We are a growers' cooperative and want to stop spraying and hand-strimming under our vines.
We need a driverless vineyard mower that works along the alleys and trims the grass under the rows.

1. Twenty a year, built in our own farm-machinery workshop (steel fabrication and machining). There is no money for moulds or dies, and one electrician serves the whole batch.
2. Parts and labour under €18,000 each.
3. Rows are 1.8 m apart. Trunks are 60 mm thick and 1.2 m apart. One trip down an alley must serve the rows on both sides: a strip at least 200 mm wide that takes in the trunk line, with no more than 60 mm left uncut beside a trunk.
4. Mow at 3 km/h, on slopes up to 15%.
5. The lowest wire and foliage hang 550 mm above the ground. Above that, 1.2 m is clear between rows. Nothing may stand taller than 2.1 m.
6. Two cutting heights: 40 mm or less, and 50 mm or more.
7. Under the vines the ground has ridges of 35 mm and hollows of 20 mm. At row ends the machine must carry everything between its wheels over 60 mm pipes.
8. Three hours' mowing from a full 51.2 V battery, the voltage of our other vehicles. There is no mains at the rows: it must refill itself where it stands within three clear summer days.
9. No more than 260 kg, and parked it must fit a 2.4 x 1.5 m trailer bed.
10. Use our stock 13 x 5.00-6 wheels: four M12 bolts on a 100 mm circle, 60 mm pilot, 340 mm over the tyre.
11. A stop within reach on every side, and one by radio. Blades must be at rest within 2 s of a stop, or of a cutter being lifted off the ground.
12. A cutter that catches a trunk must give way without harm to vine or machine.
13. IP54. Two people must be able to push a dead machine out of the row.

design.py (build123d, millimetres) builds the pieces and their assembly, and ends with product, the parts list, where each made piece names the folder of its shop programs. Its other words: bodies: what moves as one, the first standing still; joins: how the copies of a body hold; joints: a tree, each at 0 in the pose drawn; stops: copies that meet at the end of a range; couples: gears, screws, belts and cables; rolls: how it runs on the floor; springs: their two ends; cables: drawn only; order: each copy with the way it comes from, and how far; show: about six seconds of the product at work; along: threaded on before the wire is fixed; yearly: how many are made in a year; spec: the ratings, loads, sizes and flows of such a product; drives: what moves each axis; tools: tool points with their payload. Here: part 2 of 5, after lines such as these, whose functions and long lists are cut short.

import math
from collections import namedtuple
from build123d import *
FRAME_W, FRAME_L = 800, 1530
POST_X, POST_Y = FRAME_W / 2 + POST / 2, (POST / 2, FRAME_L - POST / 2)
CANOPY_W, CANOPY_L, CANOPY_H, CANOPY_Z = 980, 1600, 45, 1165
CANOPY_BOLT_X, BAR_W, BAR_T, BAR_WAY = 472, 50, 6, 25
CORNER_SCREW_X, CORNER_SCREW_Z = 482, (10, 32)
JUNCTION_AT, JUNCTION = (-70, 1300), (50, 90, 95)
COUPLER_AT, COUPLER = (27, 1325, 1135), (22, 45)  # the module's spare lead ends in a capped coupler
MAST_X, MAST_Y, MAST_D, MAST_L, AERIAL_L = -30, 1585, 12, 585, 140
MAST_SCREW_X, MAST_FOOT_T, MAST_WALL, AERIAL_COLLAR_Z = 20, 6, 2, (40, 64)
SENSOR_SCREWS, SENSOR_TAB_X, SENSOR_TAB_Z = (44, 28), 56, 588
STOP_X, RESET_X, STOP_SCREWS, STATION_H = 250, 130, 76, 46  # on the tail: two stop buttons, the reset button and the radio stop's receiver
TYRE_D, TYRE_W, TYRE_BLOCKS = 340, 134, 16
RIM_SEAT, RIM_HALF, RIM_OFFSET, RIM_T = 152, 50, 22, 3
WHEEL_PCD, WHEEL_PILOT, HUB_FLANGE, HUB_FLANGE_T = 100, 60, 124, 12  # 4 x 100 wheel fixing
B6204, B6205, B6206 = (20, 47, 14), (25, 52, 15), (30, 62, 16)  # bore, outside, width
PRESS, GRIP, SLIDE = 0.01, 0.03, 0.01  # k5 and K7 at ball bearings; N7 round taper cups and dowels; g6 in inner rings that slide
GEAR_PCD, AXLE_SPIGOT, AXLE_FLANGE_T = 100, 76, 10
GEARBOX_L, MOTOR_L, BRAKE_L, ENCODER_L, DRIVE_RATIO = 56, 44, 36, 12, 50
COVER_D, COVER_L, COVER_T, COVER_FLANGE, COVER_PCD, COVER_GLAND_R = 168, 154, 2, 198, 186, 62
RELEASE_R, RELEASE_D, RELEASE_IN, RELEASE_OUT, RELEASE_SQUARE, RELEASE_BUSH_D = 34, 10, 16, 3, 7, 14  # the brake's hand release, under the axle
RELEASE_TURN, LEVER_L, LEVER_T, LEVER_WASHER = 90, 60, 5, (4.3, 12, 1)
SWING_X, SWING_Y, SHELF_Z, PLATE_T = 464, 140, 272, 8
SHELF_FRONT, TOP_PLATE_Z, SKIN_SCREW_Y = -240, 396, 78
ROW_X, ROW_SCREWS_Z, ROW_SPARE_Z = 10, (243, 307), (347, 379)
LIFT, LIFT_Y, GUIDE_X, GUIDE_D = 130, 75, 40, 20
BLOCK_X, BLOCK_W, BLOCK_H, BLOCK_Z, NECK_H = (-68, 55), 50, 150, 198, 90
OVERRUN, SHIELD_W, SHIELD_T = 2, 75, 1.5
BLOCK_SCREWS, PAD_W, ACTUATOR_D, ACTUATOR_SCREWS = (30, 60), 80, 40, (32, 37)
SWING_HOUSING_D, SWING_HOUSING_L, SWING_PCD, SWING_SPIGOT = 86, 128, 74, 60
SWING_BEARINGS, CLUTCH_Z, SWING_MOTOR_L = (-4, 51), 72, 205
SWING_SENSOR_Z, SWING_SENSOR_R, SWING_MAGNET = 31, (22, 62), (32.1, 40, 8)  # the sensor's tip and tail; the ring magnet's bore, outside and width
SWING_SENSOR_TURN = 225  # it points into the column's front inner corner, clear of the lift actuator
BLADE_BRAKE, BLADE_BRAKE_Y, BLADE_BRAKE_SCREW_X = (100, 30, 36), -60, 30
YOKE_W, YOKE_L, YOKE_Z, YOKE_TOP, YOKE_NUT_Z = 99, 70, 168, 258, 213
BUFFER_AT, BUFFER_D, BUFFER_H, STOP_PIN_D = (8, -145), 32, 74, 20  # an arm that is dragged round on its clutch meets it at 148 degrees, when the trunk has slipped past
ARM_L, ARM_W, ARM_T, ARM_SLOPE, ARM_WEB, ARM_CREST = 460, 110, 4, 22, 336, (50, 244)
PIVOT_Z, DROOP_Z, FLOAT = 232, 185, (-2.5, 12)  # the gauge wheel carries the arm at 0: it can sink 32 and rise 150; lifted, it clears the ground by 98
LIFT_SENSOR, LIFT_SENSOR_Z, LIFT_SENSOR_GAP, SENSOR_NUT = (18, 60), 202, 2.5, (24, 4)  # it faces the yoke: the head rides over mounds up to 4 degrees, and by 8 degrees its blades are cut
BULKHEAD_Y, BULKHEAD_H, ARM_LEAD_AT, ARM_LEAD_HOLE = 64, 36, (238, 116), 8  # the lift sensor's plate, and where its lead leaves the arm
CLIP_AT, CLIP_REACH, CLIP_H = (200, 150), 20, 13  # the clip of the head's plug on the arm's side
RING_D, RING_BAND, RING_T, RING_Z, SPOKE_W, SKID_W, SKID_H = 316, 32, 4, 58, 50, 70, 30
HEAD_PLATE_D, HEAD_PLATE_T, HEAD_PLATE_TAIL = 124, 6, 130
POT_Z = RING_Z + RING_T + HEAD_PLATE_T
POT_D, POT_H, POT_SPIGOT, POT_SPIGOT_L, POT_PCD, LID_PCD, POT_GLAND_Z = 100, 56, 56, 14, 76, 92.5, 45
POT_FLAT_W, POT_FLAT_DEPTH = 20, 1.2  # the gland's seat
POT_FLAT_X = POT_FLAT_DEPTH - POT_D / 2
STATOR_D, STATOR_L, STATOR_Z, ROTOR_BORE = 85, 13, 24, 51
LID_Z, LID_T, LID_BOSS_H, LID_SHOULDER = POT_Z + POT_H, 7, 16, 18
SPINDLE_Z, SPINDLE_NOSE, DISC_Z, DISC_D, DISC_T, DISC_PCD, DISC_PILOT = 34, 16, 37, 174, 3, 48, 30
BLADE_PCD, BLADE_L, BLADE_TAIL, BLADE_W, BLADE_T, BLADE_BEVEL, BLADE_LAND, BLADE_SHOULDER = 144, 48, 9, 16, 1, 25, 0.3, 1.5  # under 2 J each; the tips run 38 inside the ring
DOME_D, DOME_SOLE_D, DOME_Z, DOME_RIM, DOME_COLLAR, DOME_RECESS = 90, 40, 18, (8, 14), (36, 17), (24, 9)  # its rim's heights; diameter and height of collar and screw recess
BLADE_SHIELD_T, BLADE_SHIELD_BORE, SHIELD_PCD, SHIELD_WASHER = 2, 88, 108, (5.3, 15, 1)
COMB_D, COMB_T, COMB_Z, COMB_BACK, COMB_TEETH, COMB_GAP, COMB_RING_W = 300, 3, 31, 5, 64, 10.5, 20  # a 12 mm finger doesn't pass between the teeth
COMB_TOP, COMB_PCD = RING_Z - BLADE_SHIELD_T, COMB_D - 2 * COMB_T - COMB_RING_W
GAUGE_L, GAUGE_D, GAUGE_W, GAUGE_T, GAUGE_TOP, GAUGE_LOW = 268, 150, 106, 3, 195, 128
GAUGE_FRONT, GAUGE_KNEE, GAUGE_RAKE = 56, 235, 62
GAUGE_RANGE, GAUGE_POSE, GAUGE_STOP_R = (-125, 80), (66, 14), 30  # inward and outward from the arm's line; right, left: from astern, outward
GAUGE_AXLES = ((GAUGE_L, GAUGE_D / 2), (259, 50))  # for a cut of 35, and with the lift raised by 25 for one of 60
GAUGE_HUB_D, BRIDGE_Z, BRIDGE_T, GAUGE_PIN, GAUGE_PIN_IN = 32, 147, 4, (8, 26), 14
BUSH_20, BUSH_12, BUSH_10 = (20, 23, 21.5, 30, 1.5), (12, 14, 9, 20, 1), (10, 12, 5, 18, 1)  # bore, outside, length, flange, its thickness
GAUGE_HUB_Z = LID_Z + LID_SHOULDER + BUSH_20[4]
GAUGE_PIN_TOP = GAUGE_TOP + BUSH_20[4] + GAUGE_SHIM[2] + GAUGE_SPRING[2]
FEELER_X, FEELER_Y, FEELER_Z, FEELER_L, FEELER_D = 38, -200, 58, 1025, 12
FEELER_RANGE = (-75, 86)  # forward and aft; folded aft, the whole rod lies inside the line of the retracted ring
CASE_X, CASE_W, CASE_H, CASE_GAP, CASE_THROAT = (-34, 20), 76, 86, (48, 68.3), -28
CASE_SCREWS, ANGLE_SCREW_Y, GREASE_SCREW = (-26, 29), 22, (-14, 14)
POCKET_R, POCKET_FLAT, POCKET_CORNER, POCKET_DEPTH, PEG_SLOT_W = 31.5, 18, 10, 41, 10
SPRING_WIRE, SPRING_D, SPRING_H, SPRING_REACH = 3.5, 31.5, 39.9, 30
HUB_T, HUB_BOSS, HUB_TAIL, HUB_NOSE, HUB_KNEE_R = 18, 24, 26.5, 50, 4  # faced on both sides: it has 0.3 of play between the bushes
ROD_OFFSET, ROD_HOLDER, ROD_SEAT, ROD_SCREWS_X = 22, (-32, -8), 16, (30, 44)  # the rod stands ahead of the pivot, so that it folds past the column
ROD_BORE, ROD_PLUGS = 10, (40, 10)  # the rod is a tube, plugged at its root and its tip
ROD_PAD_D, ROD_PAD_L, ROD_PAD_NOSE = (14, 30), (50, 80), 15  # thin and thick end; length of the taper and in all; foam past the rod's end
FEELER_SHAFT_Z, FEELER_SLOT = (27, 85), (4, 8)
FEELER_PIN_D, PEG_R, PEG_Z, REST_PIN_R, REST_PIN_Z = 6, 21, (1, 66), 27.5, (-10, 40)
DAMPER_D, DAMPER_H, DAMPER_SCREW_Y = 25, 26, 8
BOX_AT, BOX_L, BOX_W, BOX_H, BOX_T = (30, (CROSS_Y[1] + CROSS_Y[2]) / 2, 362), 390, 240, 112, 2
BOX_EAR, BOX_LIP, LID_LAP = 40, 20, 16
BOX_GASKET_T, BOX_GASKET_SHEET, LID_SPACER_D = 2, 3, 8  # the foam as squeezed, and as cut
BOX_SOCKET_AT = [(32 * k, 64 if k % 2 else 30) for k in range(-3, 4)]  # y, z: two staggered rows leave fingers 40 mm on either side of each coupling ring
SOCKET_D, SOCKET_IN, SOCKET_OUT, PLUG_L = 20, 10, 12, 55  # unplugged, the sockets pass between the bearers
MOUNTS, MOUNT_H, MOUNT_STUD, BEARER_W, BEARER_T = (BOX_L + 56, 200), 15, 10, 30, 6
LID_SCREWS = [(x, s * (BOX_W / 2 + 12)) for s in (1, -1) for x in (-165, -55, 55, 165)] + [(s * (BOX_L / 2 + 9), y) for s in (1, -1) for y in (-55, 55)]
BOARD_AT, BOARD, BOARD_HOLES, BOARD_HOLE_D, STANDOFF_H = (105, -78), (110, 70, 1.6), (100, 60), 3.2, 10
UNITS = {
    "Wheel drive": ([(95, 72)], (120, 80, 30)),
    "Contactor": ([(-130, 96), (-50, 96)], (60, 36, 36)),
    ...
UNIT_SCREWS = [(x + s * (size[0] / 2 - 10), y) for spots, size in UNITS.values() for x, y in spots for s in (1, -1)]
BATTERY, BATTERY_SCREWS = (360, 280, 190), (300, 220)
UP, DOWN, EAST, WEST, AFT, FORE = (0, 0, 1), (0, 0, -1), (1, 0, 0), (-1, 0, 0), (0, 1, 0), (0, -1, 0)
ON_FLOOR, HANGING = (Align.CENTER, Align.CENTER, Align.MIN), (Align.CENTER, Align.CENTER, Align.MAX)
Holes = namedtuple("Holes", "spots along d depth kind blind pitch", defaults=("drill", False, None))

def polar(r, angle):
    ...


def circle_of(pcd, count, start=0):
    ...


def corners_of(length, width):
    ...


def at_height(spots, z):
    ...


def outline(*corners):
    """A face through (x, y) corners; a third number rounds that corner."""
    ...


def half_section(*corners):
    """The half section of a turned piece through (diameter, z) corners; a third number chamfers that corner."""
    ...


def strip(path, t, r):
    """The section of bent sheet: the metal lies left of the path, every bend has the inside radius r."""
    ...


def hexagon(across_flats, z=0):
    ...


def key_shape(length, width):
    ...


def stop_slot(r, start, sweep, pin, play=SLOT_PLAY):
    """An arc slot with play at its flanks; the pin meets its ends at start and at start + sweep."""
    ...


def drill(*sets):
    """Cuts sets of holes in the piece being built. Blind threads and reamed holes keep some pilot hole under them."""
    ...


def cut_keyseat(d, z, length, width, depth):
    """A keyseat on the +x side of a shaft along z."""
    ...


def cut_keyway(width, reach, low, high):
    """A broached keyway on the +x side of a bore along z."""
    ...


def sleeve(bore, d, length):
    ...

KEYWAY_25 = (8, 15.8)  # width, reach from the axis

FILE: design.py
def make_slot_shield():
    """Welded on the rails, it covers the column's slot over the whole lift, against fingers and grass."""
    with BuildPart() as part:
        with BuildSketch():
            RectangleRounded(SHIELD_W, NECK_H + 2 * (LIFT - OVERRUN), 8)
            Rectangle(BLOCK_W + 3, NECK_H + 3, mode=Mode.SUBTRACT)
        extrude(amount=SHIELD_T)
    return part.part


GUIDE_L = TOP_PLATE_Z + PLATE_T
GUIDE_BAR_HOLES = [Holes([(0, 0, 0)], UP, 8, 15, "tap", True)]


def make_guide_bar():
    with BuildPart() as part:
        revolve(half_section((0, 0), (GUIDE_D, 0, 1), (GUIDE_D, GUIDE_L, 1), (0, GUIDE_L)), Axis.Z)
        drill(*GUIDE_BAR_HOLES)
    return part.part


SWING_HOUSING_HOLES = [
    Holes(at_height(circle_of(SWING_PCD, 4, 45), 0), UP, 5, 10, "tap", True),
    Holes(at_height(circle_of(SWING_PCD, 4, 45), SWING_HOUSING_L), DOWN, 5, 10, "tap", True),
    Holes([(*polar(SWING_HOUSING_D / 2, SWING_SENSOR_TURN), SWING_SENSOR_Z)], (*polar(-1, SWING_SENSOR_TURN), 0), 12, 21, "tap", False, 1),
]


def make_swing_housing():
    low, high, seat = SWING_BEARINGS[0] + B6205[2], SWING_BEARINGS[1], B6205[1] - PRESS
    with BuildPart() as part:
        revolve(half_section((seat, -6, 0.6), (SWING_SPIGOT, -6, 0.6), (SWING_SPIGOT, 0), (SWING_HOUSING_D, 0, 0.5), (SWING_HOUSING_D, SWING_HOUSING_L, 0.5), (56, SWING_HOUSING_L, 0.8),
                             (56, high + 19), (seat, high + 17), (seat, high), (46, high), (46, low), (seat, low)), Axis.Z)
        drill(*SWING_HOUSING_HOLES)
    return part.part


SWING_CLIP_Z, CLIP_GROOVE = SWING_BEARINGS[1] + B6205[2], (23.9, 1.3)  # DIN 471, 25 mm
SWING_SHAFT_KEYS = [(25, -36, 32, 8, 4), (20, CLUTCH_Z + 13, 20, 6, 3.5)]
SWING_SHAFT_THREAD = (YOKE_NUT_Z - SHELF_Z - 28, YOKE_NUT_Z - SHELF_Z + 2)
SWING_SEATS = (B6205[0] + PRESS, B6205[0] - SLIDE)  # the lower bearing is pressed on; above its seat all slides


def make_swing_shaft():
    (seat, slide), (tip, neck), collar, step = SWING_SEATS, SWING_SHAFT_THREAD, YOKE_TOP - SHELF_Z, SWING_BEARINGS[0] + B6205[2] - 1
    with BuildPart() as part:
        revolve(half_section((0, tip), (16, tip, 1.5), (16, neck), (24.98, neck, 0.8), (24.98, collar), (32, collar, 0.5), (32, SWING_BEARINGS[0], 0.5), (seat, SWING_BEARINGS[0]), (seat, step), (slide, step + 0.5),
                             (slide, SWING_CLIP_Z), (CLIP_GROOVE[0], SWING_CLIP_Z), (CLIP_GROOVE[0], SWING_CLIP_Z + CLIP_GROOVE[1]), (slide, SWING_CLIP_Z + CLIP_GROOVE[1]), (slide, CLUTCH_Z, 0.8),
                             (19.98, CLUTCH_Z), (19.98, CLUTCH_Z + 26, 0.8), (0, CLUTCH_Z + 26)), Axis.Z)
        for seat in SWING_SHAFT_KEYS:
            cut_keyseat(*seat)
    return part.part


def make_swing_spacer():
    """Bonded on the shaft between the inner rings; it carries the swing sensor's magnet."""
    return sleeve(B6205[0] + 0.05, SWING_MAGNET[0] - 0.1, SWING_BEARINGS[1] - SWING_BEARINGS[0] - B6205[2])


def make_swing_stop():
    """Welded into the shelf from above, in its chamfer."""
    with BuildPart() as part:
        revolve(half_section((0, -PLATE_T - BUFFER_H), (STOP_PIN_D, -PLATE_T - BUFFER_H, 1), (STOP_PIN_D, 0, 3), (0, 0)), Axis.Z)
    return part.part


YOKE_H, YOKE_POCKET = YOKE_TOP - YOKE_Z, (44, YOKE_NUT_Z - YOKE_Z)
YOKE_HOLES = [Holes([(0, 0, YOKE_H)], DOWN, 25, YOKE_H - YOKE_POCKET[1], "ream")] + [
    Holes([(s * YOKE_W / 2, 0, z - YOKE_Z) for z in (PIVOT_Z, DROOP_Z)], (-s, 0, 0), 8, 15, "tap", True) for s in (1, -1)]


def make_yoke():
    with BuildPart() as part:
        Box(YOKE_W, YOKE_L, YOKE_H, align=ON_FLOOR)
        Cylinder(YOKE_POCKET[0] / 2, YOKE_POCKET[1], align=ON_FLOOR, mode=Mode.SUBTRACT)  # room for the nut
        drill(*YOKE_HOLES)
        cut_keyway(*KEYWAY_25, YOKE_POCKET[1], YOKE_H)
    return part.part


# ================================================================ arms and heads
def on_web(along, above):
    """(y, z) of a point that lies along the arm's sloping back and above it."""
    (c, s), (y, z) = polar(1, ARM_SLOPE), ARM_CREST
    return y + along * c + above * s, z - along * s + above * c


SWING_ARM_HOLES = [
    Holes([(ARM_W / 2, 0, PIVOT_Z)], WEST, BUSH_10[1], ARM_W, "ream"),
    Holes([(-ARM_W / 2, *CLIP_AT)], EAST, 4, ARM_T, "tap"),
    Holes([(-ARM_W / 2, *ARM_LEAD_AT)], EAST, ARM_LEAD_HOLE, ARM_T),
]


def make_swing_arm():
    """A folded channel that slopes from the yoke down to the head; from the swing axis and the floor."""
    back = Plane((0, *ARM_CREST), x_dir=EAST, z_dir=(0, *polar(-1, -ARM_SLOPE)))
    toe, relief = on_web(ARM_WEB + 65, -12), -12
    side = outline(on_web(0, relief), on_web(0, 1), on_web(ARM_WEB, 1), on_web(ARM_WEB, relief), toe, (toe[0], POT_Z), (ARM_L - HEAD_PLATE_TAIL + 6, POT_Z),
                   (40, YOKE_Z, 40), (-24, YOKE_Z, 8), (-24, on_web(-31, relief)[1], 8), (*on_web(-31, relief), 8))
    with BuildPart() as part:
        extrude(back * strip([(ARM_W / 2, -120), (ARM_W / 2, 0), (-ARM_W / 2, 0), (-ARM_W / 2, -120)], ARM_T, ARM_T), 500, both=True)
        extrude(Plane.YZ * side, ARM_W, both=True, mode=Mode.INTERSECT)
        extrude(Plane.YZ * Pos(0, PIVOT_Z) * stop_slot(PIVOT_Z - DROOP_Z, -90 - FLOAT[1], FLOAT[1] - FLOAT[0], 10), ARM_W, both=True, mode=Mode.SUBTRACT)  # its ends limit droop and rise
        drill(*SWING_ARM_HOLES)
    return part.part


def make_arm_bulkhead():
    """Welded between the arm's sides, it carries the lift sensor."""
    with BuildPart() as part:
        with BuildSketch():
            Rectangle(ARM_W - 2 * ARM_T, BULKHEAD_H)
            Circle(LIFT_SENSOR[0] / 2 + 0.25, mode=Mode.SUBTRACT)
        extrude(amount=ARM_T)
    return part.part


HEAD_PLATE_HOLES = [Holes(at_height(circle_of(POT_PCD, 4), HEAD_PLATE_T), DOWN, 5.5, HEAD_PLATE_T)]


def make_head_plate():
    with BuildPart() as part:
        with BuildSketch():
            r = HEAD_PLATE_D / 2
            add(outline((r, -HEAD_PLATE_TAIL, 4), (r, r, r), (-r, r, r), (-r, -HEAD_PLATE_TAIL, 4), (-40, -HEAD_PLATE_TAIL, 4), (-40, -62, 20), (40, -62, 20), (40, -HEAD_PLATE_TAIL, 4)))
            Circle(POT_SPIGOT / 2 + 0.15, mode=Mode.SUBTRACT)
        extrude(amount=HEAD_PLATE_T)
        drill(*HEAD_PLATE_HOLES)
    return part.part


COMB_STUDS, SHIELD_STUDS = circle_of(COMB_PCD, 4, 45), circle_of(SHIELD_PCD, 4)
GUARD_RING_HOLES = [Holes(at_height(COMB_STUDS + SHIELD_STUDS, RING_T), DOWN, 5, RING_T)]  # flush studs for the comb and the blade shield


def make_guard_ring():
    edge = RING_D / 2
    with BuildPart() as part:
        with BuildSketch() as windows:
            Circle(edge - RING_BAND)
            Circle(HEAD_PLATE_D / 2, mode=Mode.SUBTRACT)
            for turn in (45, -45):
                Rectangle(RING_D, SPOKE_W, rotation=turn, mode=Mode.SUBTRACT)
            fillet(windows.vertices(), 6)
        cut_out = windows.sketch
    with BuildPart() as part:
        with BuildSketch():
            Circle(edge)
            Rectangle(SKID_W, edge + 2, align=(Align.CENTER, Align.MAX))
            add(cut_out, mode=Mode.SUBTRACT)
            Circle(POT_SPIGOT / 2 + 0.25, mode=Mode.SUBTRACT)
            with PolarLocations(POT_PCD / 2, 4):
                Circle(2.75, mode=Mode.SUBTRACT)
        extrude(amount=RING_T)
        skid = strip([(-edge - 2, RING_T), (-edge - 14, RING_T), (-edge - 14, RING_T - SKID_H)], RING_T, 6)
        extrude(Plane.YZ * skid, SKID_W / 2, both=True)
        drill(*GUARD_RING_HOLES)
    return part.part


MOTOR_POT_HOLES = [
    Holes(at_height(circle_of(POT_PCD, 4), 0), UP, 5, 11, "tap", True),
    Holes(at_height(circle_of(LID_PCD, 4, 45), POT_H), DOWN, 4, 11, "tap", True),
    Holes([(POT_FLAT_X, 0, POT_GLAND_Z)], EAST, 12, 8, "tap", False, 1.5),
]


def make_motor_pot():
    bore, seat = STATOR_D + 0.05, B6204[1] - PRESS
    with BuildPart() as part:
        revolve(half_section((35, -POT_SPIGOT_L, 0.6), (POT_SPIGOT, -POT_SPIGOT_L, 0.8), (POT_SPIGOT, 0), (POT_D, 0, 0.5), (POT_D, POT_H, 0.5), (bore, POT_H, 0.7),
                             (bore, STATOR_Z), (82, STATOR_Z), (82, 17), (seat, 17, 0.8), (seat, 0), (41, 0), (41, -3), (35, -3)), Axis.Z)
        with Locations((POT_FLAT_X, 0, POT_GLAND_Z)):
            Box(POT_FLAT_W, POT_D, POT_FLAT_W, align=(Align.MAX, Align.CENTER, Align.CENTER), mode=Mode.SUBTRACT)
        drill(*MOTOR_POT_HOLES)
    return part.part


LID_BEARING_Z, LID_PIN_L = -4, GAUGE_PIN_TOP - LID_Z
WAVE_T, LID_RING, LID_GROOVE = 1, (82.5, 1.5), (82.7, -3, -1)  # the groove's root, and its flanks
LID_POCKET_Z = LID_BEARING_Z + B6204[2] + WAVE_T
MOTOR_LID_HOLES = [
    Holes(at_height(circle_of(LID_PCD, 4, 45), LID_T), DOWN, 4.5, LID_T),
    Holes([(0, GAUGE_STOP_R, LID_BOSS_H)], DOWN, GAUGE_PIN[0] - GRIP, GAUGE_PIN_IN, "ream", True),
]
LID_PIN_HOLE = Holes([(0, 0, LID_PIN_L)], DOWN, 8, 17, "tap", True)


def make_motor_lid():
    """It carries the upper bearing, and the pin that the gauge arm swivels on."""
    seat, (root, low, high) = B6204[1] + 0.02, LID_GROOVE  # the outer ring slides under the wave washer
    with BuildPart() as part:
        revolve(half_section((0, LID_POCKET_Z), (seat, LID_POCKET_Z), (seat, LID_BEARING_Z, 0.8), (STATOR_D, LID_BEARING_Z, 0.4), (STATOR_D, low), (root, low), (root, high), (STATOR_D, high),
                             (STATOR_D, 0), (POT_D, 0, 0.5), (POT_D, LID_T, 0.5),
                             (74, LID_T), (74, LID_BOSS_H, 1), (30, LID_BOSS_H), (30, LID_SHOULDER), (BUSH_20[0], LID_SHOULDER), (BUSH_20[0], LID_PIN_L, 1), (0, LID_PIN_L)), Axis.Z)
        drill(*MOTOR_LID_HOLES, LID_PIN_HOLE)
    return part.part


SPINDLE_KEYS = [(SPINDLE_NOSE, 9, 14, 5, 3)]
SPINDLE_HOLES = [Holes([(0, 0, 0)], UP, 6, 16, "tap", True)]
SPINDLE_NOSE_L = 18


def make_spindle():
    seat, nose = B6204[0] + PRESS, SPINDLE_NOSE - 0.02
    low, rotor, high = POT_Z + B6204[2] - SPINDLE_Z, POT_Z + STATOR_Z - 2 - SPINDLE_Z, LID_Z + LID_BEARING_Z - SPINDLE_Z
    with BuildPart() as part:
        revolve(half_section((0, 0), (nose, 0, 0.5), (nose, SPINDLE_NOSE_L), (seat, SPINDLE_NOSE_L, 0.4), (seat, low), (26, low), (26, rotor - 3), (56, rotor - 3, 0.5), (56, rotor, 0.5),
                             (ROTOR_BORE - 0.03, rotor), (ROTOR_BORE - 0.03, rotor + STATOR_L + 4, 0.8), (26, rotor + STATOR_L + 4), (26, high), (seat, high), (seat, high + 13.5, 0.8), (0, high + 13.5)), Axis.Z)
        drill(*SPINDLE_HOLES)
        cut_keyseat(*SPINDLE_KEYS[0])
    return part.part


DISC_HUB_Z, DISC_HUB_L = SPINDLE_Z - 1, SPINDLE_NOSE_L + 1
DISC_SEAT = DISC_Z + DISC_T - DISC_HUB_Z
DISC_HUB_HOLES = [Holes(at_height(circle_of(DISC_PCD, 3, 60), DISC_SEAT), UP, 6, DISC_HUB_L - DISC_SEAT, "tap")]
KEYWAY_16 = (5, 10.3)


def make_disc_hub():
    """Its rim stands round the motor's nose and keeps grass off the seal."""
    rim = DISC_HUB_L + 4.5
    with BuildPart() as part:
        revolve(half_section((SPINDLE_NOSE, 0, 0.4), (DISC_PILOT, 0, 0.8), (DISC_PILOT, DISC_SEAT), (64, DISC_SEAT, 0.5), (64, rim, 0.4), (59, rim, 0.4), (59, DISC_HUB_L), (SPINDLE_NOSE, DISC_HUB_L, 0.4)), Axis.Z)
        cut_keyway(*KEYWAY_16, 0, DISC_HUB_L)
        drill(*DISC_HUB_HOLES)
    return part.part


def make_disc():
    with BuildPart() as part:
        with BuildSketch():
            Circle(DISC_D / 2)
            Circle(DISC_PILOT / 2 + 0.1, mode=Mode.SUBTRACT)
            with PolarLocations(DISC_PCD / 2, 3, 60):
                Circle(3.3, mode=Mode.SUBTRACT)
            with PolarLocations(BLADE_PCD / 2, 3):
                Circle(3.1, mode=Mode.SUBTRACT)
        extrude(amount=DISC_T)
    return part.part


def blade_blank():
    with BuildSketch() as sketch:
        with Locations(((BLADE_L - BLADE_TAIL) / 2, 0)):
            Rectangle(BLADE_L + BLADE_TAIL, BLADE_W)
        Circle(4.15, mode=Mode.SUBTRACT)
    return sketch.sketch


def make_blade():
    """Both edges cut, so it serves either way round."""
    run = (BLADE_T - BLADE_LAND) / math.tan(math.radians(BLADE_BEVEL))
    with BuildPart() as part:
        extrude(blade_blank(), BLADE_T)
        for s in (1, -1):
            bevel = outline((s * BLADE_W / 2, BLADE_LAND), (s * BLADE_W / 2, BLADE_T), (s * (BLADE_W / 2 - run), BLADE_T))
            extrude(Plane.YZ * bevel, BLADE_L, both=True, mode=Mode.SUBTRACT)
    return part.part


DOME_SEAT = DISC_HUB_Z - DOME_Z


def make_skid_dome():
    """A gliding cup on the hub's end: it meets a mound before the blades do. It lies inside their track, so it passes only over cut grass; a struck blade folds in above it."""
    (low, high), (collar, top), (recess, depth), pilot = DOME_RIM, DOME_COLLAR, DOME_RECESS, DISC_PILOT + 0.1
    with BuildPart() as part:
        revolve(half_section((recess, 0), (DOME_SOLE_D, 0), (DOME_D, low), (DOME_D, high, 0.5), (collar, high), (collar, top, 0.4), (pilot, top, 0.4), (pilot, DOME_SEAT), (CUTTER_WASHER[0], DOME_SEAT),
                             (CUTTER_WASHER[0], depth), (recess, depth)), Axis.Z)
    return part.part


def make_blade_shield():
    """Clear polycarbonate under the ring: it shuts the windows over the blades' track."""
    with BuildPart() as part:
        with BuildSketch():
            Circle(COMB_D / 2)
            Circle(BLADE_SHIELD_BORE / 2, mode=Mode.SUBTRACT)
            with Locations(*COMB_STUDS, *SHIELD_STUDS):
                Circle(3, mode=Mode.SUBTRACT)  # room to grow in the sun
        extrude(amount=BLADE_SHIELD_T)
    return part.part


COMB_H = COMB_TOP - COMB_Z


def comb_gap():
    """A gap between two teeth, from the middle of its open end."""
    with BuildSketch() as sketch:
        SlotOverall(2 * (COMB_H - COMB_BACK), COMB_GAP, rotation=90)
    return sketch.sketch


def make_comb():
    """A rolled hoop of upright teeth, 27 outside the blades' tips: they keep fingers and shoes out, and part the grass without laying it."""
    gap = extrude(Plane.YZ * comb_gap(), 3 * COMB_T)
    with BuildPart() as part:
        add(make_ring(COMB_D - 2 * COMB_T, COMB_D, COMB_H))
        with PolarLocations(COMB_D / 2 - 2 * COMB_T, COMB_TEETH):
            add(gap, mode=Mode.SUBTRACT)
    return part.part


def make_comb_ring():
    """Welded into the comb's back; it clamps the blade shield's rim."""
    with BuildPart() as part:
        with BuildSketch():
            Circle(COMB_D / 2 - COMB_T)
            Circle(COMB_D / 2 - COMB_T - COMB_RING_W, mode=Mode.SUBTRACT)
            with Locations(*COMB_STUDS):
                Circle(2.75, mode=Mode.SUBTRACT)
        extrude(amount=COMB_T)
    return part.part


def down_rake(length):
    return GAUGE_KNEE + polar(length, -GAUGE_RAKE)[0], GAUGE_TOP + polar(length, -GAUGE_RAKE)[1]


def make_gauge_cheek():
    """x trails from the spindle's axis, y is the height over the floor."""
    with BuildPart() as part:
        with BuildSketch():
            add(outline((-GAUGE_FRONT, GAUGE_LOW, 4), (GAUGE_KNEE - 35, GAUGE_LOW - 8, 12), (GAUGE_L - 14, 24, 18), (*down_rake(135), 18), (GAUGE_KNEE, GAUGE_TOP, 2 * GAUGE_T), (-GAUGE_FRONT, GAUGE_TOP, 2 * GAUGE_T)))
            with Locations(*GAUGE_AXLES):
                Circle(5.25, mode=Mode.SUBTRACT)
        extrude(amount=GAUGE_T)
    return part.part


def make_gauge_back():
    with BuildPart() as part:
        section = strip([down_rake(40), (GAUGE_KNEE, GAUGE_TOP), (-GAUGE_FRONT, GAUGE_TOP), (-GAUGE_FRONT, GAUGE_LOW)], GAUGE_T, GAUGE_T)
        extrude(Plane.YZ * section, GAUGE_W / 2, both=True)
        drill(Holes([(0, 0, GAUGE_TOP)], DOWN, GAUGE_HUB_D + 0.3, GAUGE_T), Holes([(0, 165, GAUGE_TOP)], DOWN, 20, GAUGE_T))
    return part.part


def make_gauge_bridge():
    """Its slot lets the wheel trail while the arm swings out at a standstill; turned over, it serves on the left."""
    with BuildPart() as part:
        with BuildSketch():
            Rectangle(GAUGE_W, 90)
            Circle(GAUGE_HUB_D / 2 + 0.15, mode=Mode.SUBTRACT)
            add(stop_slot(GAUGE_STOP_R, 90 + GAUGE_RANGE[0], GAUGE_RANGE[1] - GAUGE_RANGE[0], GAUGE_PIN[0]), mode=Mode.SUBTRACT)
        extrude(amount=BRIDGE_T)
    return part.part


def make_gauge_hub():
    return sleeve(BUSH_20[1], GAUGE_HUB_D, GAUGE_TOP - GAUGE_HUB_Z)


# ================================================================ feelers
FEELER_CASE_HOLES = [
    Holes([(0, 0, CASE_H)], DOWN, BUSH_12[1], CASE_H - POCKET_DEPTH, "ream"),
    Holes([(0, k * ANGLE_SCREW_Y, CASE_H) for k in (1, -1)], DOWN, 4, CASE_H - CASE_GAP[1], "tap"),
    Holes([(CASE_SCREWS[0], k * CASE_SCREWS[1], 0) for k in (1, -1)], UP, 6, 14, "tap", True),
]
GREASE_HOLES = [Holes([(GREASE_SCREW[0], k * CASE_W / 2, GREASE_SCREW[1])], (0, -k, 0), 4, 12, "tap") for k in (1, -1)]  # the spring is greased through them
PEG_SLOT_END = FEELER_RANGE[1] - math.degrees((PEG_SLOT_W - FEELER_PIN_D) / 2 / PEG_R)


def spring_pocket():
    """Room for the spring, and for the sweep of both its legs."""
    with BuildSketch() as sketch:
        Circle(POCKET_R)
        with Locations((POCKET_FLAT, 0)):
            Rectangle(POCKET_R, 2 * POCKET_R, align=(Align.MIN, Align.CENTER), mode=Mode.SUBTRACT)
        fillet(sketch.vertices(), POCKET_CORNER)
    return sketch.sketch


def make_feeler_case():
    pocket, slot = spring_pocket(), stop_slot(PEG_R, 180 - FEELER_RANGE[1], 2 * FEELER_RANGE[1], FEELER_PIN_D, PEG_SLOT_W - FEELER_PIN_D)
    with BuildPart() as part:
        with Locations((sum(CASE_X) / 2, 0)):
            Box(CASE_X[1] - CASE_X[0], CASE_W, CASE_H, align=ON_FLOOR)
        with Locations((CASE_THROAT, 0, CASE_GAP[0])):
            Box(CASE_W, CASE_W, CASE_GAP[1] - CASE_GAP[0], align=(Align.MIN, Align.CENTER, Align.MIN), mode=Mode.SUBTRACT)
        extrude(pocket, POCKET_DEPTH, mode=Mode.SUBTRACT)
        extrude(slot, CASE_GAP[0], mode=Mode.SUBTRACT)  # the peg's way; one end stops it on either hand
        drill(*FEELER_CASE_HOLES, *GREASE_HOLES)
    return part.part


FEELER_HUB_HOLES = [
    Holes([(0, 0, HUB_T / 2)], DOWN, FEELER_D, HUB_T, "ream"),
    Holes([(-PEG_R, 0, HUB_T / 2)], DOWN, FEELER_PIN_D - GRIP, HUB_T, "ream"),
    Holes([(0, HUB_BOSS / 2, 0)], FORE, 4, HUB_BOSS),
    Holes([(HUB_NOSE, -ROD_OFFSET, 0)], WEST, FEELER_D + 0.1, HUB_NOSE - ROD_SEAT, "drill", True),
    Holes([(x, ROD_HOLDER[1], 0) for x in ROD_SCREWS_X], FORE, 5, 10, "tap"),
]


def feeler_hub_plan():
    """Its knee meets the case's throat at the forward end of the range."""
    (front, back), boss, (c, s) = ROD_HOLDER, HUB_BOSS / 2, polar(1, FEELER_RANGE[0])
    knee = (CASE_THROAT + HUB_KNEE_R + (front + HUB_KNEE_R) * s) / c - HUB_KNEE_R
    return outline((-HUB_TAIL, -8, 5), (-8, -boss, 12), (knee, -boss, 4), (knee, front, HUB_KNEE_R), (HUB_NOSE, front, 2), (HUB_NOSE, back, 2), (20, back, 6), (boss, boss, 10), (-8, boss, 12), (-HUB_TAIL, 8, 5))


def make_feeler_hub():
    """A crank, about its middle plane; turned over, it serves on the left."""
    with BuildPart() as part:
        extrude(feeler_hub_plan(), HUB_T / 2, both=True)
        drill(*FEELER_HUB_HOLES)
    return part.part


FEELER_SHAFT_L = FEELER_SHAFT_Z[1] - FEELER_SHAFT_Z[0]
FEELER_SHAFT_HOLES = [Holes([(0, FEELER_D / 2, FEELER_Z - FEELER_SHAFT_Z[0])], FORE, 4, FEELER_D)]
MAGNET_SEAT = Holes([(0, 0, FEELER_SHAFT_L)], DOWN, 6.1, 3, "drill", True)


def make_feeler_shaft():
    with BuildPart() as part:
        revolve(half_section((0, 0), (FEELER_D - 0.02, 0, 0.5), (FEELER_D - 0.02, FEELER_SHAFT_L, 0.5), (0, FEELER_SHAFT_L)), Axis.Z)
        Box(2 * FEELER_D, *FEELER_SLOT, align=ON_FLOOR, mode=Mode.SUBTRACT)  # the damper's tang
        drill(*FEELER_SHAFT_HOLES, MAGNET_SEAT)
    return part.part


# ================================================================ control box
STANDOFFS = [(BOARD_AT[0] + x, BOARD_AT[1] + y) for x, y in corners_of(*BOARD_HOLES)]
STANDOFF_HOLES = Holes(at_height(STANDOFFS, BOX_T), DOWN, 4.2, BOX_T)
CLINCH_HOLES = Holes(at_height(LID_SCREWS, BOX_T), DOWN, 5.4, BOX_T)
WALL_H = BOX_H - BOX_T


def box_section(half):
    return strip([(-half, WALL_H), (-half, 0), (half, 0), (half, WALL_H)], BOX_T, BOX_T)


def make_control_box():
    bend = 2 * BOX_T
    with BuildPart() as part:
        extrude(Plane.XZ * box_section(BOX_L / 2), BOX_W / 2 - bend, both=True)
        extrude(Plane.YZ * box_section(BOX_W / 2), BOX_L / 2 - bend, both=True)
        with Locations((0, 0, WALL_H)), GridLocations(BOX_L - BOX_T, 0, 2, 1):
            Box(BOX_T, BOX_W - 2 * BOX_T - 0.6, WALL_H - bend - 1, align=HANGING)  # TIG welds close the corner seams and reliefs; they are drawn open
        drill(*[Holes([(s * BOX_L / 2, y, z) for y, z in BOX_SOCKET_AT], (-s, 0, 0), SOCKET_D + 0.2, BOX_T) for s in (1, -1)],
              STANDOFF_HOLES, Holes(at_height(UNIT_SCREWS, BOX_T), DOWN, 4.5, BOX_T))
    return part.part


def box_opening():
    with BuildSketch() as sketch:
        RectangleRounded(BOX_L - 2 * BOX_T, BOX_W - 2 * BOX_T, 6)
    return sketch.sketch


def make_box_rim():
    """Welded on the walls all round: the gasket's seat, with ears for the rubber mounts."""
    with BuildPart() as part:
        with BuildSketch():
            RectangleRounded(BOX_L + 2 * BOX_EAR, BOX_W + 2 * BOX_LIP, 12)
            add(box_opening(), mode=Mode.SUBTRACT)
            with GridLocations(*MOUNTS, 2, 2):
                Circle(3.3, mode=Mode.SUBTRACT)
        extrude(amount=BOX_T)
        drill(CLINCH_HOLES)
    return part.part


def lid_plan(hole):
    with BuildSketch() as sketch:
        RectangleRounded(BOX_L + 2 * LID_LAP, BOX_W + 2 * BOX_LIP, 12)
        with Locations(*LID_SCREWS):
            Circle(hole / 2, mode=Mode.SUBTRACT)
    return sketch.sketch


def make_box_lid():
    with BuildPart() as part:
        extrude(lid_plan(4.5), BOX_T)
    return part.part


def make_box_gasket():
    """Closed-cell EPDM; spacers in its holes limit the squeeze."""
    with BuildPart() as part:
        with BuildSketch():
            add(lid_plan(LID_SPACER_D))
            add(box_opening(), mode=Mode.SUBTRACT)
        extrude(amount=BOX_GASKET_SHEET)
    return part.part


# The board's sockets: 24 V in, right and left column, brakes, safety relay, front sensor
SOCKET_H = 9.2
TERMINALS = {"supply": (-34, 27), "brakes": (-8, 27), "stop": (24, 27), "left": (-28, -27), "right": (0, -27), "sensor": (28, -27)}


def make_controller_board():
    with BuildPart() as part:
        with BuildSketch():
            Rectangle(*BOARD[:2])
            with GridLocations(*BOARD_HOLES, 2, 2):
                Circle(BOARD_HOLE_D / 2, mode=Mode.SUBTRACT)
        extrude(amount=BOARD[2])
    return part.part


# ================================================================ bought: wheels, module, drives and electrics
def make_tyre():
    r, w, seat = TYRE_D / 2, TYRE_W / 2, RIM_SEAT / 2
    outer = [(seat, RIM_HALF), (seat + 12, RIM_HALF), (120, w + 3, 60), (r - 7, w - 7, 22)]
    inner = [(seat, RIM_HALF - 10), (seat + 14, RIM_HALF - 10), (120, w - 7, 50), (r - 15, w - 17, 14)]
    with BuildPart() as part:
        section = outline(*outer, (r + 0.55, 0, 100), *[(a, -b, *c) for a, b, *c in outer[::-1]], *[(a, -b, *c) for a, b, *c in inner], (r - 12, 0, 100), *inner[::-1])
        revolve(Plane.XZ * section, Axis.Z)
        with PolarLocations(r + 2, TYRE_BLOCKS), Locations(Pos(0, 0, 32) * Rot(38, 0, 0), Pos(0, 16, -32) * Rot(-38, 0, 0)):
            Box(20, 7, 72, mode=Mode.SUBTRACT)  # chevron tread
    return part.part

def make_rim():
    seat, inner, edge = RIM_SEAT, RIM_SEAT - 2 * RIM_T, RIM_HALF + RIM_T
    with BuildPart() as part:
        revolve(half_section((WHEEL_PILOT, RIM_OFFSET), (inner, RIM_OFFSET), (inner, -edge), (174, -edge, 1), (174, -RIM_HALF), (seat, -RIM_HALF), (seat, RIM_HALF), (174, RIM_HALF), (174, edge, 1), (inner, edge),
                             (inner, RIM_OFFSET + RIM_T), (WHEEL_PILOT, RIM_OFFSET + RIM_T)), Axis.Z)
        drill(Holes(at_height(circle_of(WHEEL_PCD, 4, 45), RIM_OFFSET), UP, 13, RIM_T))
        with Locations(Pos(inner / 2 - 5, 0, 40) * Rot(0, -30, 0)):
            Cylinder(4, 22)  # valve
    return part.part


def make_gauge_tyre():
    with BuildPart() as part:
        revolve(Plane.XZ * outline((55, -22), (GAUGE_D / 2, -22, 12), (GAUGE_D / 2, 22, 12), (55, 22)), Axis.Z)
    return part.part


def make_gauge_centre():
    half = [(15.1, 24), (36, 24), (40, 5), (98, 5), (102, 22), (110, 22)]
    with BuildPart() as part:
        revolve(half_section(*half, *[(d, -z) for d, z in half[::-1]]), Axis.Z)
    return part.part


def make_gauge_axle_tube():
    half = [(10.2, GAUGE_W / 2), (20, GAUGE_W / 2), (20, 24.2), (15, 24.2)]
    with BuildPart() as part:
        revolve(half_section(*half, *[(d, -z) for d, z in half[::-1]]), Axis.Z)
    return part.part


CANOPY_BOLTS = [(s * CANOPY_BOLT_X, y - FRAME_L / 2) for y in POST_Y for s in (1, -1)]
CORNER_SCREWS = [Holes([(k * CORNER_SCREW_X, s * CANOPY_L / 2, z) for k in (1, -1) for z in CORNER_SCREW_Z], (0, -s, 0), 4.2, 2) for s in (1, -1)]
LAMINATE_Z = CANOPY_H - 7


def make_module_frame():
    with BuildPart() as part:
        Box(CANOPY_W, CANOPY_L, CANOPY_H, align=ON_FLOOR)
        Box(CANOPY_W - 56, CANOPY_L - 24, CANOPY_H, align=ON_FLOOR, mode=Mode.SUBTRACT)
        with Locations((0, 0, 2)):
            Box(CANOPY_W - 4, CANOPY_L - 4, CANOPY_H - 4, align=ON_FLOOR, mode=Mode.SUBTRACT)
            Box(CANOPY_W - 24, CANOPY_L - 24, CANOPY_H, align=ON_FLOOR, mode=Mode.SUBTRACT)
        with Locations(*CANOPY_BOLTS):
            Cylinder(6, 14, align=ON_FLOOR)  # rivet nuts
            Cylinder(4, 14, align=ON_FLOOR, mode=Mode.SUBTRACT)
        drill(*CORNER_SCREWS)
    return part.part


def make_module_laminate():
    with BuildPart() as part:
        with Locations((0, 0, LAMINATE_Z)):
            Box(CANOPY_W - 4, CANOPY_L - 4, 5, align=ON_FLOOR)
            with Locations((0, 0, 4.7)):  # gaps between the 6 x 10 cells
                with GridLocations(157, 0, 7, 1):
                    Box(3, 1573, 1, align=ON_FLOOR, mode=Mode.SUBTRACT)
                with GridLocations(0, 157, 1, 11):
                    Box(945, 3, 1, align=ON_FLOOR, mode=Mode.SUBTRACT)
            with GridLocations(0, 400, 1, 3):
                Box(CANOPY_W - 4, 25, 20, align=HANGING)  # stiffening ribs
    return part.part


def make_junction_box():
    with BuildPart() as part:
        Box(*JUNCTION, align=HANGING)
        fillet(part.edges().filter_by(Axis.Z), 6)
        with Locations((JUNCTION[0] / 2 + 12, 0, 14 - JUNCTION[2])):
            Cylinder(9, 24, rotation=(0, 90, 0))  # plug
            with Locations(Pos(-4, 0, 0) * Rot(0, -20, 0)):
                Cone(13, 6, 36, align=HANGING)  # its dust cap
    return part.part


def make_module_coupler():
    d, length = COUPLER
    with BuildPart() as part:
        revolve(half_section((0, 0), (12, 0), (d, -8), (d, -20), (d - 5, -20), (d - 5, -26), (d, -26), (d, -length, 3), (0, -length)), Axis.Z)
    return part.part


def make_aerial():
    with BuildPart() as part:
        revolve(half_section((MAST_D + 0.1, -20), (20, -20, 2), (20, 10), (16, 20), (16, AERIAL_L - 20, 3), (0, AERIAL_L - 20), (0, 0), (MAST_D + 0.1, 0)), Axis.Z)
        revolve(half_section((0, AERIAL_COLLAR_Z[0]), *[(22, z, 2) for z in AERIAL_COLLAR_Z], (0, AERIAL_COLLAR_Z[1])), Axis.Z)
    return part.part


def make_gearbox_case():
    with BuildPart() as part:
        revolve(half_section((42.1, 4), (61.95, 4, 0.8), (61.95, 0), (116, 0, 1), (116, -GEARBOX_L, 1), (20, -GEARBOX_L), (20, -46.2), (84, -46.2), (84, -37.8), (42.1, -37.8)), Axis.Z)
        drill(Holes(at_height(circle_of(GEAR_PCD, 4, 45), 0), DOWN, 8, 16))
    return part.part


def make_gearbox_output():
    with BuildPart() as part:
        revolve(half_section((25, 4, 0.5), (42, 4), (42, -38), (82, -38), (82, -46), (14.4, -46), (14.4, -40), (0, -40), (0, -36), (25, -36)), Axis.Z)
        cut_keyway(*KEYWAY_25, -36, 4)
    return part.part


def make_wheel_motor_stator():
    with BuildPart() as part:
        revolve(half_section((14.1, 0), (120, 0, 1), (120, -MOTOR_L, 3), (14.1, -MOTOR_L), (14.1, 7 - MOTOR_L), (71, 7 - MOTOR_L), (71, -7), (14.1, -7)), Axis.Z)
    return part.part


def make_wheel_motor_rotor():
    """With the sun pinion in front, and the brake's disc and the encoder's stub behind."""
    back = -MOTOR_L - 0.2
    with BuildPart() as part:
        revolve(half_section((0, 15.8), (14, 15.8), (14, -8), (70, -8), (70, 8 - MOTOR_L), (14, 8 - MOTOR_L), (14, back), (62, back), (62, back - 6), (14, back - 6), (14, -MOTOR_L - BRAKE_L + 1), (0, -MOTOR_L - BRAKE_L + 1)), Axis.Z)
    return part.part


def make_wheel_brake():
    with BuildPart() as part:
        revolve(half_section((64, 0), (87, 0), (87, -BRAKE_L, 1), (15, -BRAKE_L), (15, -6.4), (64, -6.4)), Axis.Z)
        drill(Holes([(0, -RELEASE_R, -BRAKE_L)], UP, RELEASE_D + 0.1, RELEASE_IN + 0.1))
    return part.part


RELEASE_END = RELEASE_OUT + LEVER_T - 0.2


def make_release_cam():
    """From the motor cover's face. A quarter turn, past centre, draws the brake's armature off its disc."""
    tip = GEARBOX_L + MOTOR_L + BRAKE_L - RELEASE_IN - COVER_L
    with BuildPart() as part:
        revolve(half_section((0, tip), (RELEASE_D, tip), (RELEASE_D, RELEASE_OUT, 0.5), (0, RELEASE_OUT)), Axis.Z)
        Box(RELEASE_SQUARE, RELEASE_SQUARE, RELEASE_END, align=ON_FLOOR)
        drill(Holes([(0, 0, RELEASE_END)], DOWN, 4, 10))
    return part.part


def make_wheel_encoder():
    with BuildPart() as part:
        revolve(half_section((0, 0), (48, 0), (48, -ENCODER_L, 2), (0, -ENCODER_L)), Axis.Z)
    return part.part


def make_swing_motor():
    with BuildPart() as part:
        revolve(half_section((14.1, -3), (55.9, -3, 0.5), (55.9, 0), (SWING_HOUSING_D, 0), (SWING_HOUSING_D, 8, 1), (62, 8), (62, 90), (58, 92), (58, 180), (50, 182), (50, SWING_MOTOR_L, 2),
                             (0, SWING_MOTOR_L), (0, 30.1), (30.1, 30.1), (30.1, 19.9), (14.1, 19.9)), Axis.Z)
        drill(Holes(at_height(circle_of(SWING_PCD, 4, 45), 8), DOWN, 5.5, 8))
    return part.part


def make_swing_motor_output():
    with BuildPart() as part:
        revolve(half_section((0, -27), (14, -27, 0.5), (14, -5.9), (20, -5.9), (20, -3.2), (14, -3.2), (14, 20), (30, 20), (30, 30), (0, 30)), Axis.Z)
        with Locations((6.5, 0, -25)):
            Box(5, 5, 16, align=ON_FLOOR)  # key
    return part.part


def make_slip_clutch():
    with BuildPart() as part:
        revolve(half_section((20, 0, 0.5), (36, 0, 1), (36, 10), (50, 10, 1), (50, 36, 1), (30, 36), (30, 50, 1), (14.02, 50, 0.5), (14.02, 27), (20, 27)), Axis.Z)
        cut_keyway(6, 12.8, 0, 27)
        cut_keyway(5, 9.3, 27, 50)
    return part.part


ACTUATOR_BELOW, ACTUATOR_ROD_L = LIFT + 80, TOP_PLATE_Z - BLOCK_Z - BLOCK_H


def make_lift_actuator():
    """From its flange's underside."""
    with BuildPart() as part:
        Box(46, 50, 6, align=ON_FLOOR)
        revolve(half_section((0, -ACTUATOR_BELOW), (ACTUATOR_D, -ACTUATOR_BELOW, 2), (ACTUATOR_D, 3), (34, 3), (34, 40, 1), (0, 40)), Axis.Z)
        with Locations((0, 0, 40)):
            Cylinder(10.05, LIFT + 40, align=HANGING, mode=Mode.SUBTRACT)
        drill(Holes(at_height(corners_of(*ACTUATOR_SCREWS), 6), DOWN, 4.5, 6))
    return part.part


def make_lift_rod():
    with BuildPart() as part:
        revolve(half_section((0, -LIFT), (20, -LIFT), (20, ACTUATOR_ROD_L, 1), (8, ACTUATOR_ROD_L), (8, ACTUATOR_ROD_L - 16), (0, ACTUATOR_ROD_L - 16)), Axis.Z)
    return part.part


SIDE_DRIVE, SIDE_DRIVE_Z = (104, 32, 120), 228


def make_side_drive():
    """Its back lies on the column's front wall, which is its heat sink."""
    with BuildPart() as part:
        Box(*SIDE_DRIVE, align=(Align.CENTER, Align.MIN, Align.MIN))
        fillet(part.edges().filter_by(Axis.Y), 4)
        drill(Holes([(k * ROW_X, 0, z - SIDE_DRIVE_Z) for k in (1, -1) for z in ROW_SCREWS_Z], AFT, 5, 10))
    return part.part


BLADE_BRAKE_TAPS = [(k * BLADE_BRAKE_SCREW_X, 0, 0) for k in (1, -1)]


def make_blade_brake():
    """It hangs under the column's top."""
    with BuildPart() as part:
        Box(*BLADE_BRAKE, align=HANGING)
        fillet(part.edges().filter_by(Axis.Z), 4)
        drill(Holes(BLADE_BRAKE_TAPS, DOWN, 4, 10))
    return part.part


SWING_SENSOR_IN = SWING_HOUSING_D / 2 - SWING_SENSOR_R[0]


def make_swing_sensor():
    """From its collar, which seats on the housing."""
    out = SWING_SENSOR_R[1] - SWING_HOUSING_D / 2
    with BuildPart() as part:
        revolve(half_section((0, -SWING_SENSOR_IN), (12, -SWING_SENSOR_IN, 0.6), (12, out, 2), (0, out)), Axis.Z)
        extrude(hexagon(17), 4)
    return part.part


def make_lift_sensor():
    """From its sensing face."""
    d, length = LIFT_SENSOR
    with BuildPart() as part:
        revolve(half_section((0, 0), (d, 0, 0.6), (d, length, 0.6), (0, length)), Axis.Z)
    return part.part


def make_stator():
    """The stack from z = 0, with its end windings and Hall board."""
    with BuildPart() as part:
        revolve(half_section((63, 0), (65.6, 0), (65.6, -5.5, 1.5), (80.6, -5.5, 1.5), (80.6, 0), (STATOR_D, 0), (STATOR_D, STATOR_L), (80.6, STATOR_L), (80.6, STATOR_L + 5.5, 1.5),
                             (76, STATOR_L + 5.5), (76, STATOR_L + 7), (65.6, STATOR_L + 7), (65.6, STATOR_L), (63, STATOR_L)), Axis.Z)
    return part.part


def make_rotor():
    with BuildPart() as part:
        revolve(half_section((ROTOR_BORE, -2), (61.8, -2), (61.8, STATOR_L + 2), (ROTOR_BORE, STATOR_L + 2)), Axis.Z)
    return part.part


def make_feeler_rod():
    length = FEELER_L - ROD_PAD_NOSE - ROD_SEAT
    with BuildPart() as part:
        revolve(half_section((0, 0), (FEELER_D, 0, 0.5), (FEELER_D, length, 3), (0, length)), Axis.Z)
        with Locations((0, 0, ROD_PLUGS[0])):
            Cylinder(ROD_BORE / 2, length - sum(ROD_PLUGS), align=ON_FLOOR, mode=Mode.SUBTRACT)
    return part.part


def make_rod_pad():
    """From its thin end; a trunk slides up its taper."""
    (thin, thick), (taper, length), bore = ROD_PAD_D, ROD_PAD_L, FEELER_D / 2 + 0.05
    depth = length - ROD_PAD_NOSE
    with BuildPart() as part:
        section = outline((bore, 0), (thin / 2, 0), (thick / 2, taper), (thick / 2, length, 12), (0, length), (0, depth), (bore, depth))
        revolve(Plane.XZ * section, Axis.Z)
    return part.part


def spring_legs(s):
    """The tips of the lower and the upper leg; s is 1 on the right and -1 on the left."""
    y = s * (FEELER_PIN_D + SPRING_WIRE) / 2
    return (-SPRING_REACH, y, SPRING_WIRE / 2), (-SPRING_REACH, -y, SPRING_H - SPRING_WIRE / 2)


def make_feeler_spring(s):
    """Close coils, drawn as a ring. Its legs close on the hub's peg and the rest pin like scissors: either way, the peg winds it up by one leg while the pin holds the other."""
    with BuildPart() as part:
        add(make_ring(SPRING_D - SPRING_WIRE, SPRING_D + SPRING_WIRE, SPRING_H))
        with Locations(*[Plane(tip, z_dir=EAST) for tip in spring_legs(s)]):
            Cylinder(SPRING_WIRE / 2 - 0.01, SPRING_REACH - SPRING_D / 2 + 0.5, align=ON_FLOOR)
    return part.part


DAMPER_TAPS = [(0, k * DAMPER_SCREW_Y, 0) for k in (1, -1)]


def make_damper_case():
    """It is also the spring's arbor."""
    with BuildPart() as part:
        revolve(half_section((0, 0), (DAMPER_D, 0, 0.5), (DAMPER_D, DAMPER_H, 1), (8, DAMPER_H), (8, DAMPER_H - 2), (20, DAMPER_H - 2), (20, 12), (0, 12)), Axis.Z)
        drill(Holes(DAMPER_TAPS, UP, 4, 10))
    return part.part


def make_damper_rotor():
    neck = FEELER_SHAFT_Z[0] - 0.2
    with BuildPart() as part:
        revolve(half_section((0, 12.1), (19.8, 12.1), (19.8, DAMPER_H - 2.1), (7.9, DAMPER_H - 2.1), (7.9, neck), (0, neck)), Axis.Z)
        with Locations((0, 0, neck)):
            Box(6.5, FEELER_SLOT[0] - 0.04, FEELER_SLOT[1] - 1, align=ON_FLOOR)  # tang
    return part.part


def make_angle_sensor():
    with BuildPart() as part:
        Cylinder(15, 14, align=ON_FLOOR)
        extrude(Rot(0, 0, 90) * key_shape(2 * ANGLE_SCREW_Y + 12, 12), 5)
        drill(Holes([(0, k * ANGLE_SCREW_Y, 5) for k in (1, -1)], DOWN, 4.5, 5))
    return part.part


def make_range_sensor_bezel():
    with BuildPart() as part:
        with BuildSketch():
            RectangleRounded(54, 38, 4)
            Rectangle(36, 22, mode=Mode.SUBTRACT)
            with GridLocations(*SENSOR_SCREWS, 2, 2):
                Circle(1.7, mode=Mode.SUBTRACT)
        extrude(amount=3)
    return part.part


def make_range_sensor():
    with BuildPart() as part:
        Box(36, 22, 4, align=ON_FLOOR)
        extrude(Pos(0, 0, -22) * outline(*[(x, y, 2) for x, y in ((17, 10), (-17, 10), (-17, -10), (17, -10))]), 22)
        with Locations((0, 0, 4)), GridLocations(16, 0, 2, 1):
            Cylinder(6, 1, align=HANGING, mode=Mode.SUBTRACT)  # sender and receiver
    return part.part


def make_stop_station():
    with BuildPart() as part:
        Box(60, 44, STATION_H, align=ON_FLOOR)
        fillet(part.edges().filter_by(Axis.Z), 6)
        extrude(key_shape(STOP_SCREWS + 14, 16), 3)
        drill(Holes([(k * STOP_SCREWS / 2, 0, 3) for k in (1, -1)], DOWN, 4.5, 3))
    return part.part


def make_stop_button():
    with BuildPart() as part:
        revolve(Plane.XZ * outline((0, 0), (14, 0), (14, 14), (20, 14), (20, 28, 8), (0, 28)), Axis.Z)
    return part.part


def make_reset_button():
    with BuildPart() as part:
        revolve(half_section((0, 0), (29, 0), (29, 10, 1.5), (22, 10), (22, 9), (0, 9)), Axis.Z)
    return part.part


BATTERY_PLUG, CHARGE_PLUG = (-BATTERY[0] / 2 - 20, -60, 110), (BATTERY[0] / 2 + 20, -60, 110)


def make_battery():
    with BuildPart() as part:
        Box(*BATTERY, align=ON_FLOOR)
        fillet(part.edges().filter_by(Axis.Z), 12)
        with Locations(Plane(BATTERY_PLUG, z_dir=EAST)):
            Cylinder(16, 20, align=ON_FLOOR)  # keyed power plug
        with Locations(Plane(CHARGE_PLUG, z_dir=WEST)):
            Cylinder(11, 20, align=ON_FLOOR)  # keyed charging plug
        with Locations((-BATTERY[0] / 2 - 6, 60, BATTERY_PLUG[2])):
            Box(12, 14, 46)  # isolator handle
        drill(Holes(at_height(corners_of(*BATTERY_SCREWS), 0), UP, 8, 18))
    return part.part


def unit_taps(name):
    return [(s * (UNITS[name][1][0] / 2 - 10), 0, 0) for s in (1, -1)]


def make_unit(name):
    """A cased electric unit that is screwed down from below; its plugs are on top."""
    with BuildPart() as part:
        Box(*UNITS[name][1], align=ON_FLOOR)
        fillet(part.edges().filter_by(Axis.Z), 3)
        drill(Holes(unit_taps(name), UP, 4, 10))
    return part.part


# ================================================================ bought: standard parts
SOCKET_HEADS = {4: (7, 3), 5: (8.5, 4), 6: (10, 5), 8: (13, 6)}  # head, key
BUTTON_HEADS = {3: (5.7, 1.65, 2), 4: (7.6, 2.2, 2.5), 5: (9.5, 2.75, 3), 6: (10.5, 3.3, 4), 8: (14, 4.4, 5)}  # head, height, key
HEX_HEADS = {6: (10, 4), 8: (13, 5.3), 10: (16, 6.4), 12: (18, 7.5)}  # flats, height
LOCK_NUTS = {3: (5.5, 2.4, 4), 5: (8, 4.7, 6.2), 6: (10, 5.2, 7), 8: (13, 6.8, 9.2), 10: (16, 8.4, 11.4), 16: (24, 14.8, 19.6)}  # flats, hexagon, height
WASHER_16, THICK_WASHER_16, CUTTER_WASHER = (17, 30, 3), (17, 40, 6), (6.6, 22, 2)  # bore, outside, thickness
STUD_L = 18


def make_socket_screw(d, length):
    head, key = SOCKET_HEADS[d]
    with BuildPart() as part:
        revolve(half_section((0, -length), (d, -length, 0.5), (d, 0), (head, 0), (head, d, 0.4), (0, d)), Axis.Z)
        extrude(hexagon(key, d), -0.55 * d, mode=Mode.SUBTRACT)
    return part.part
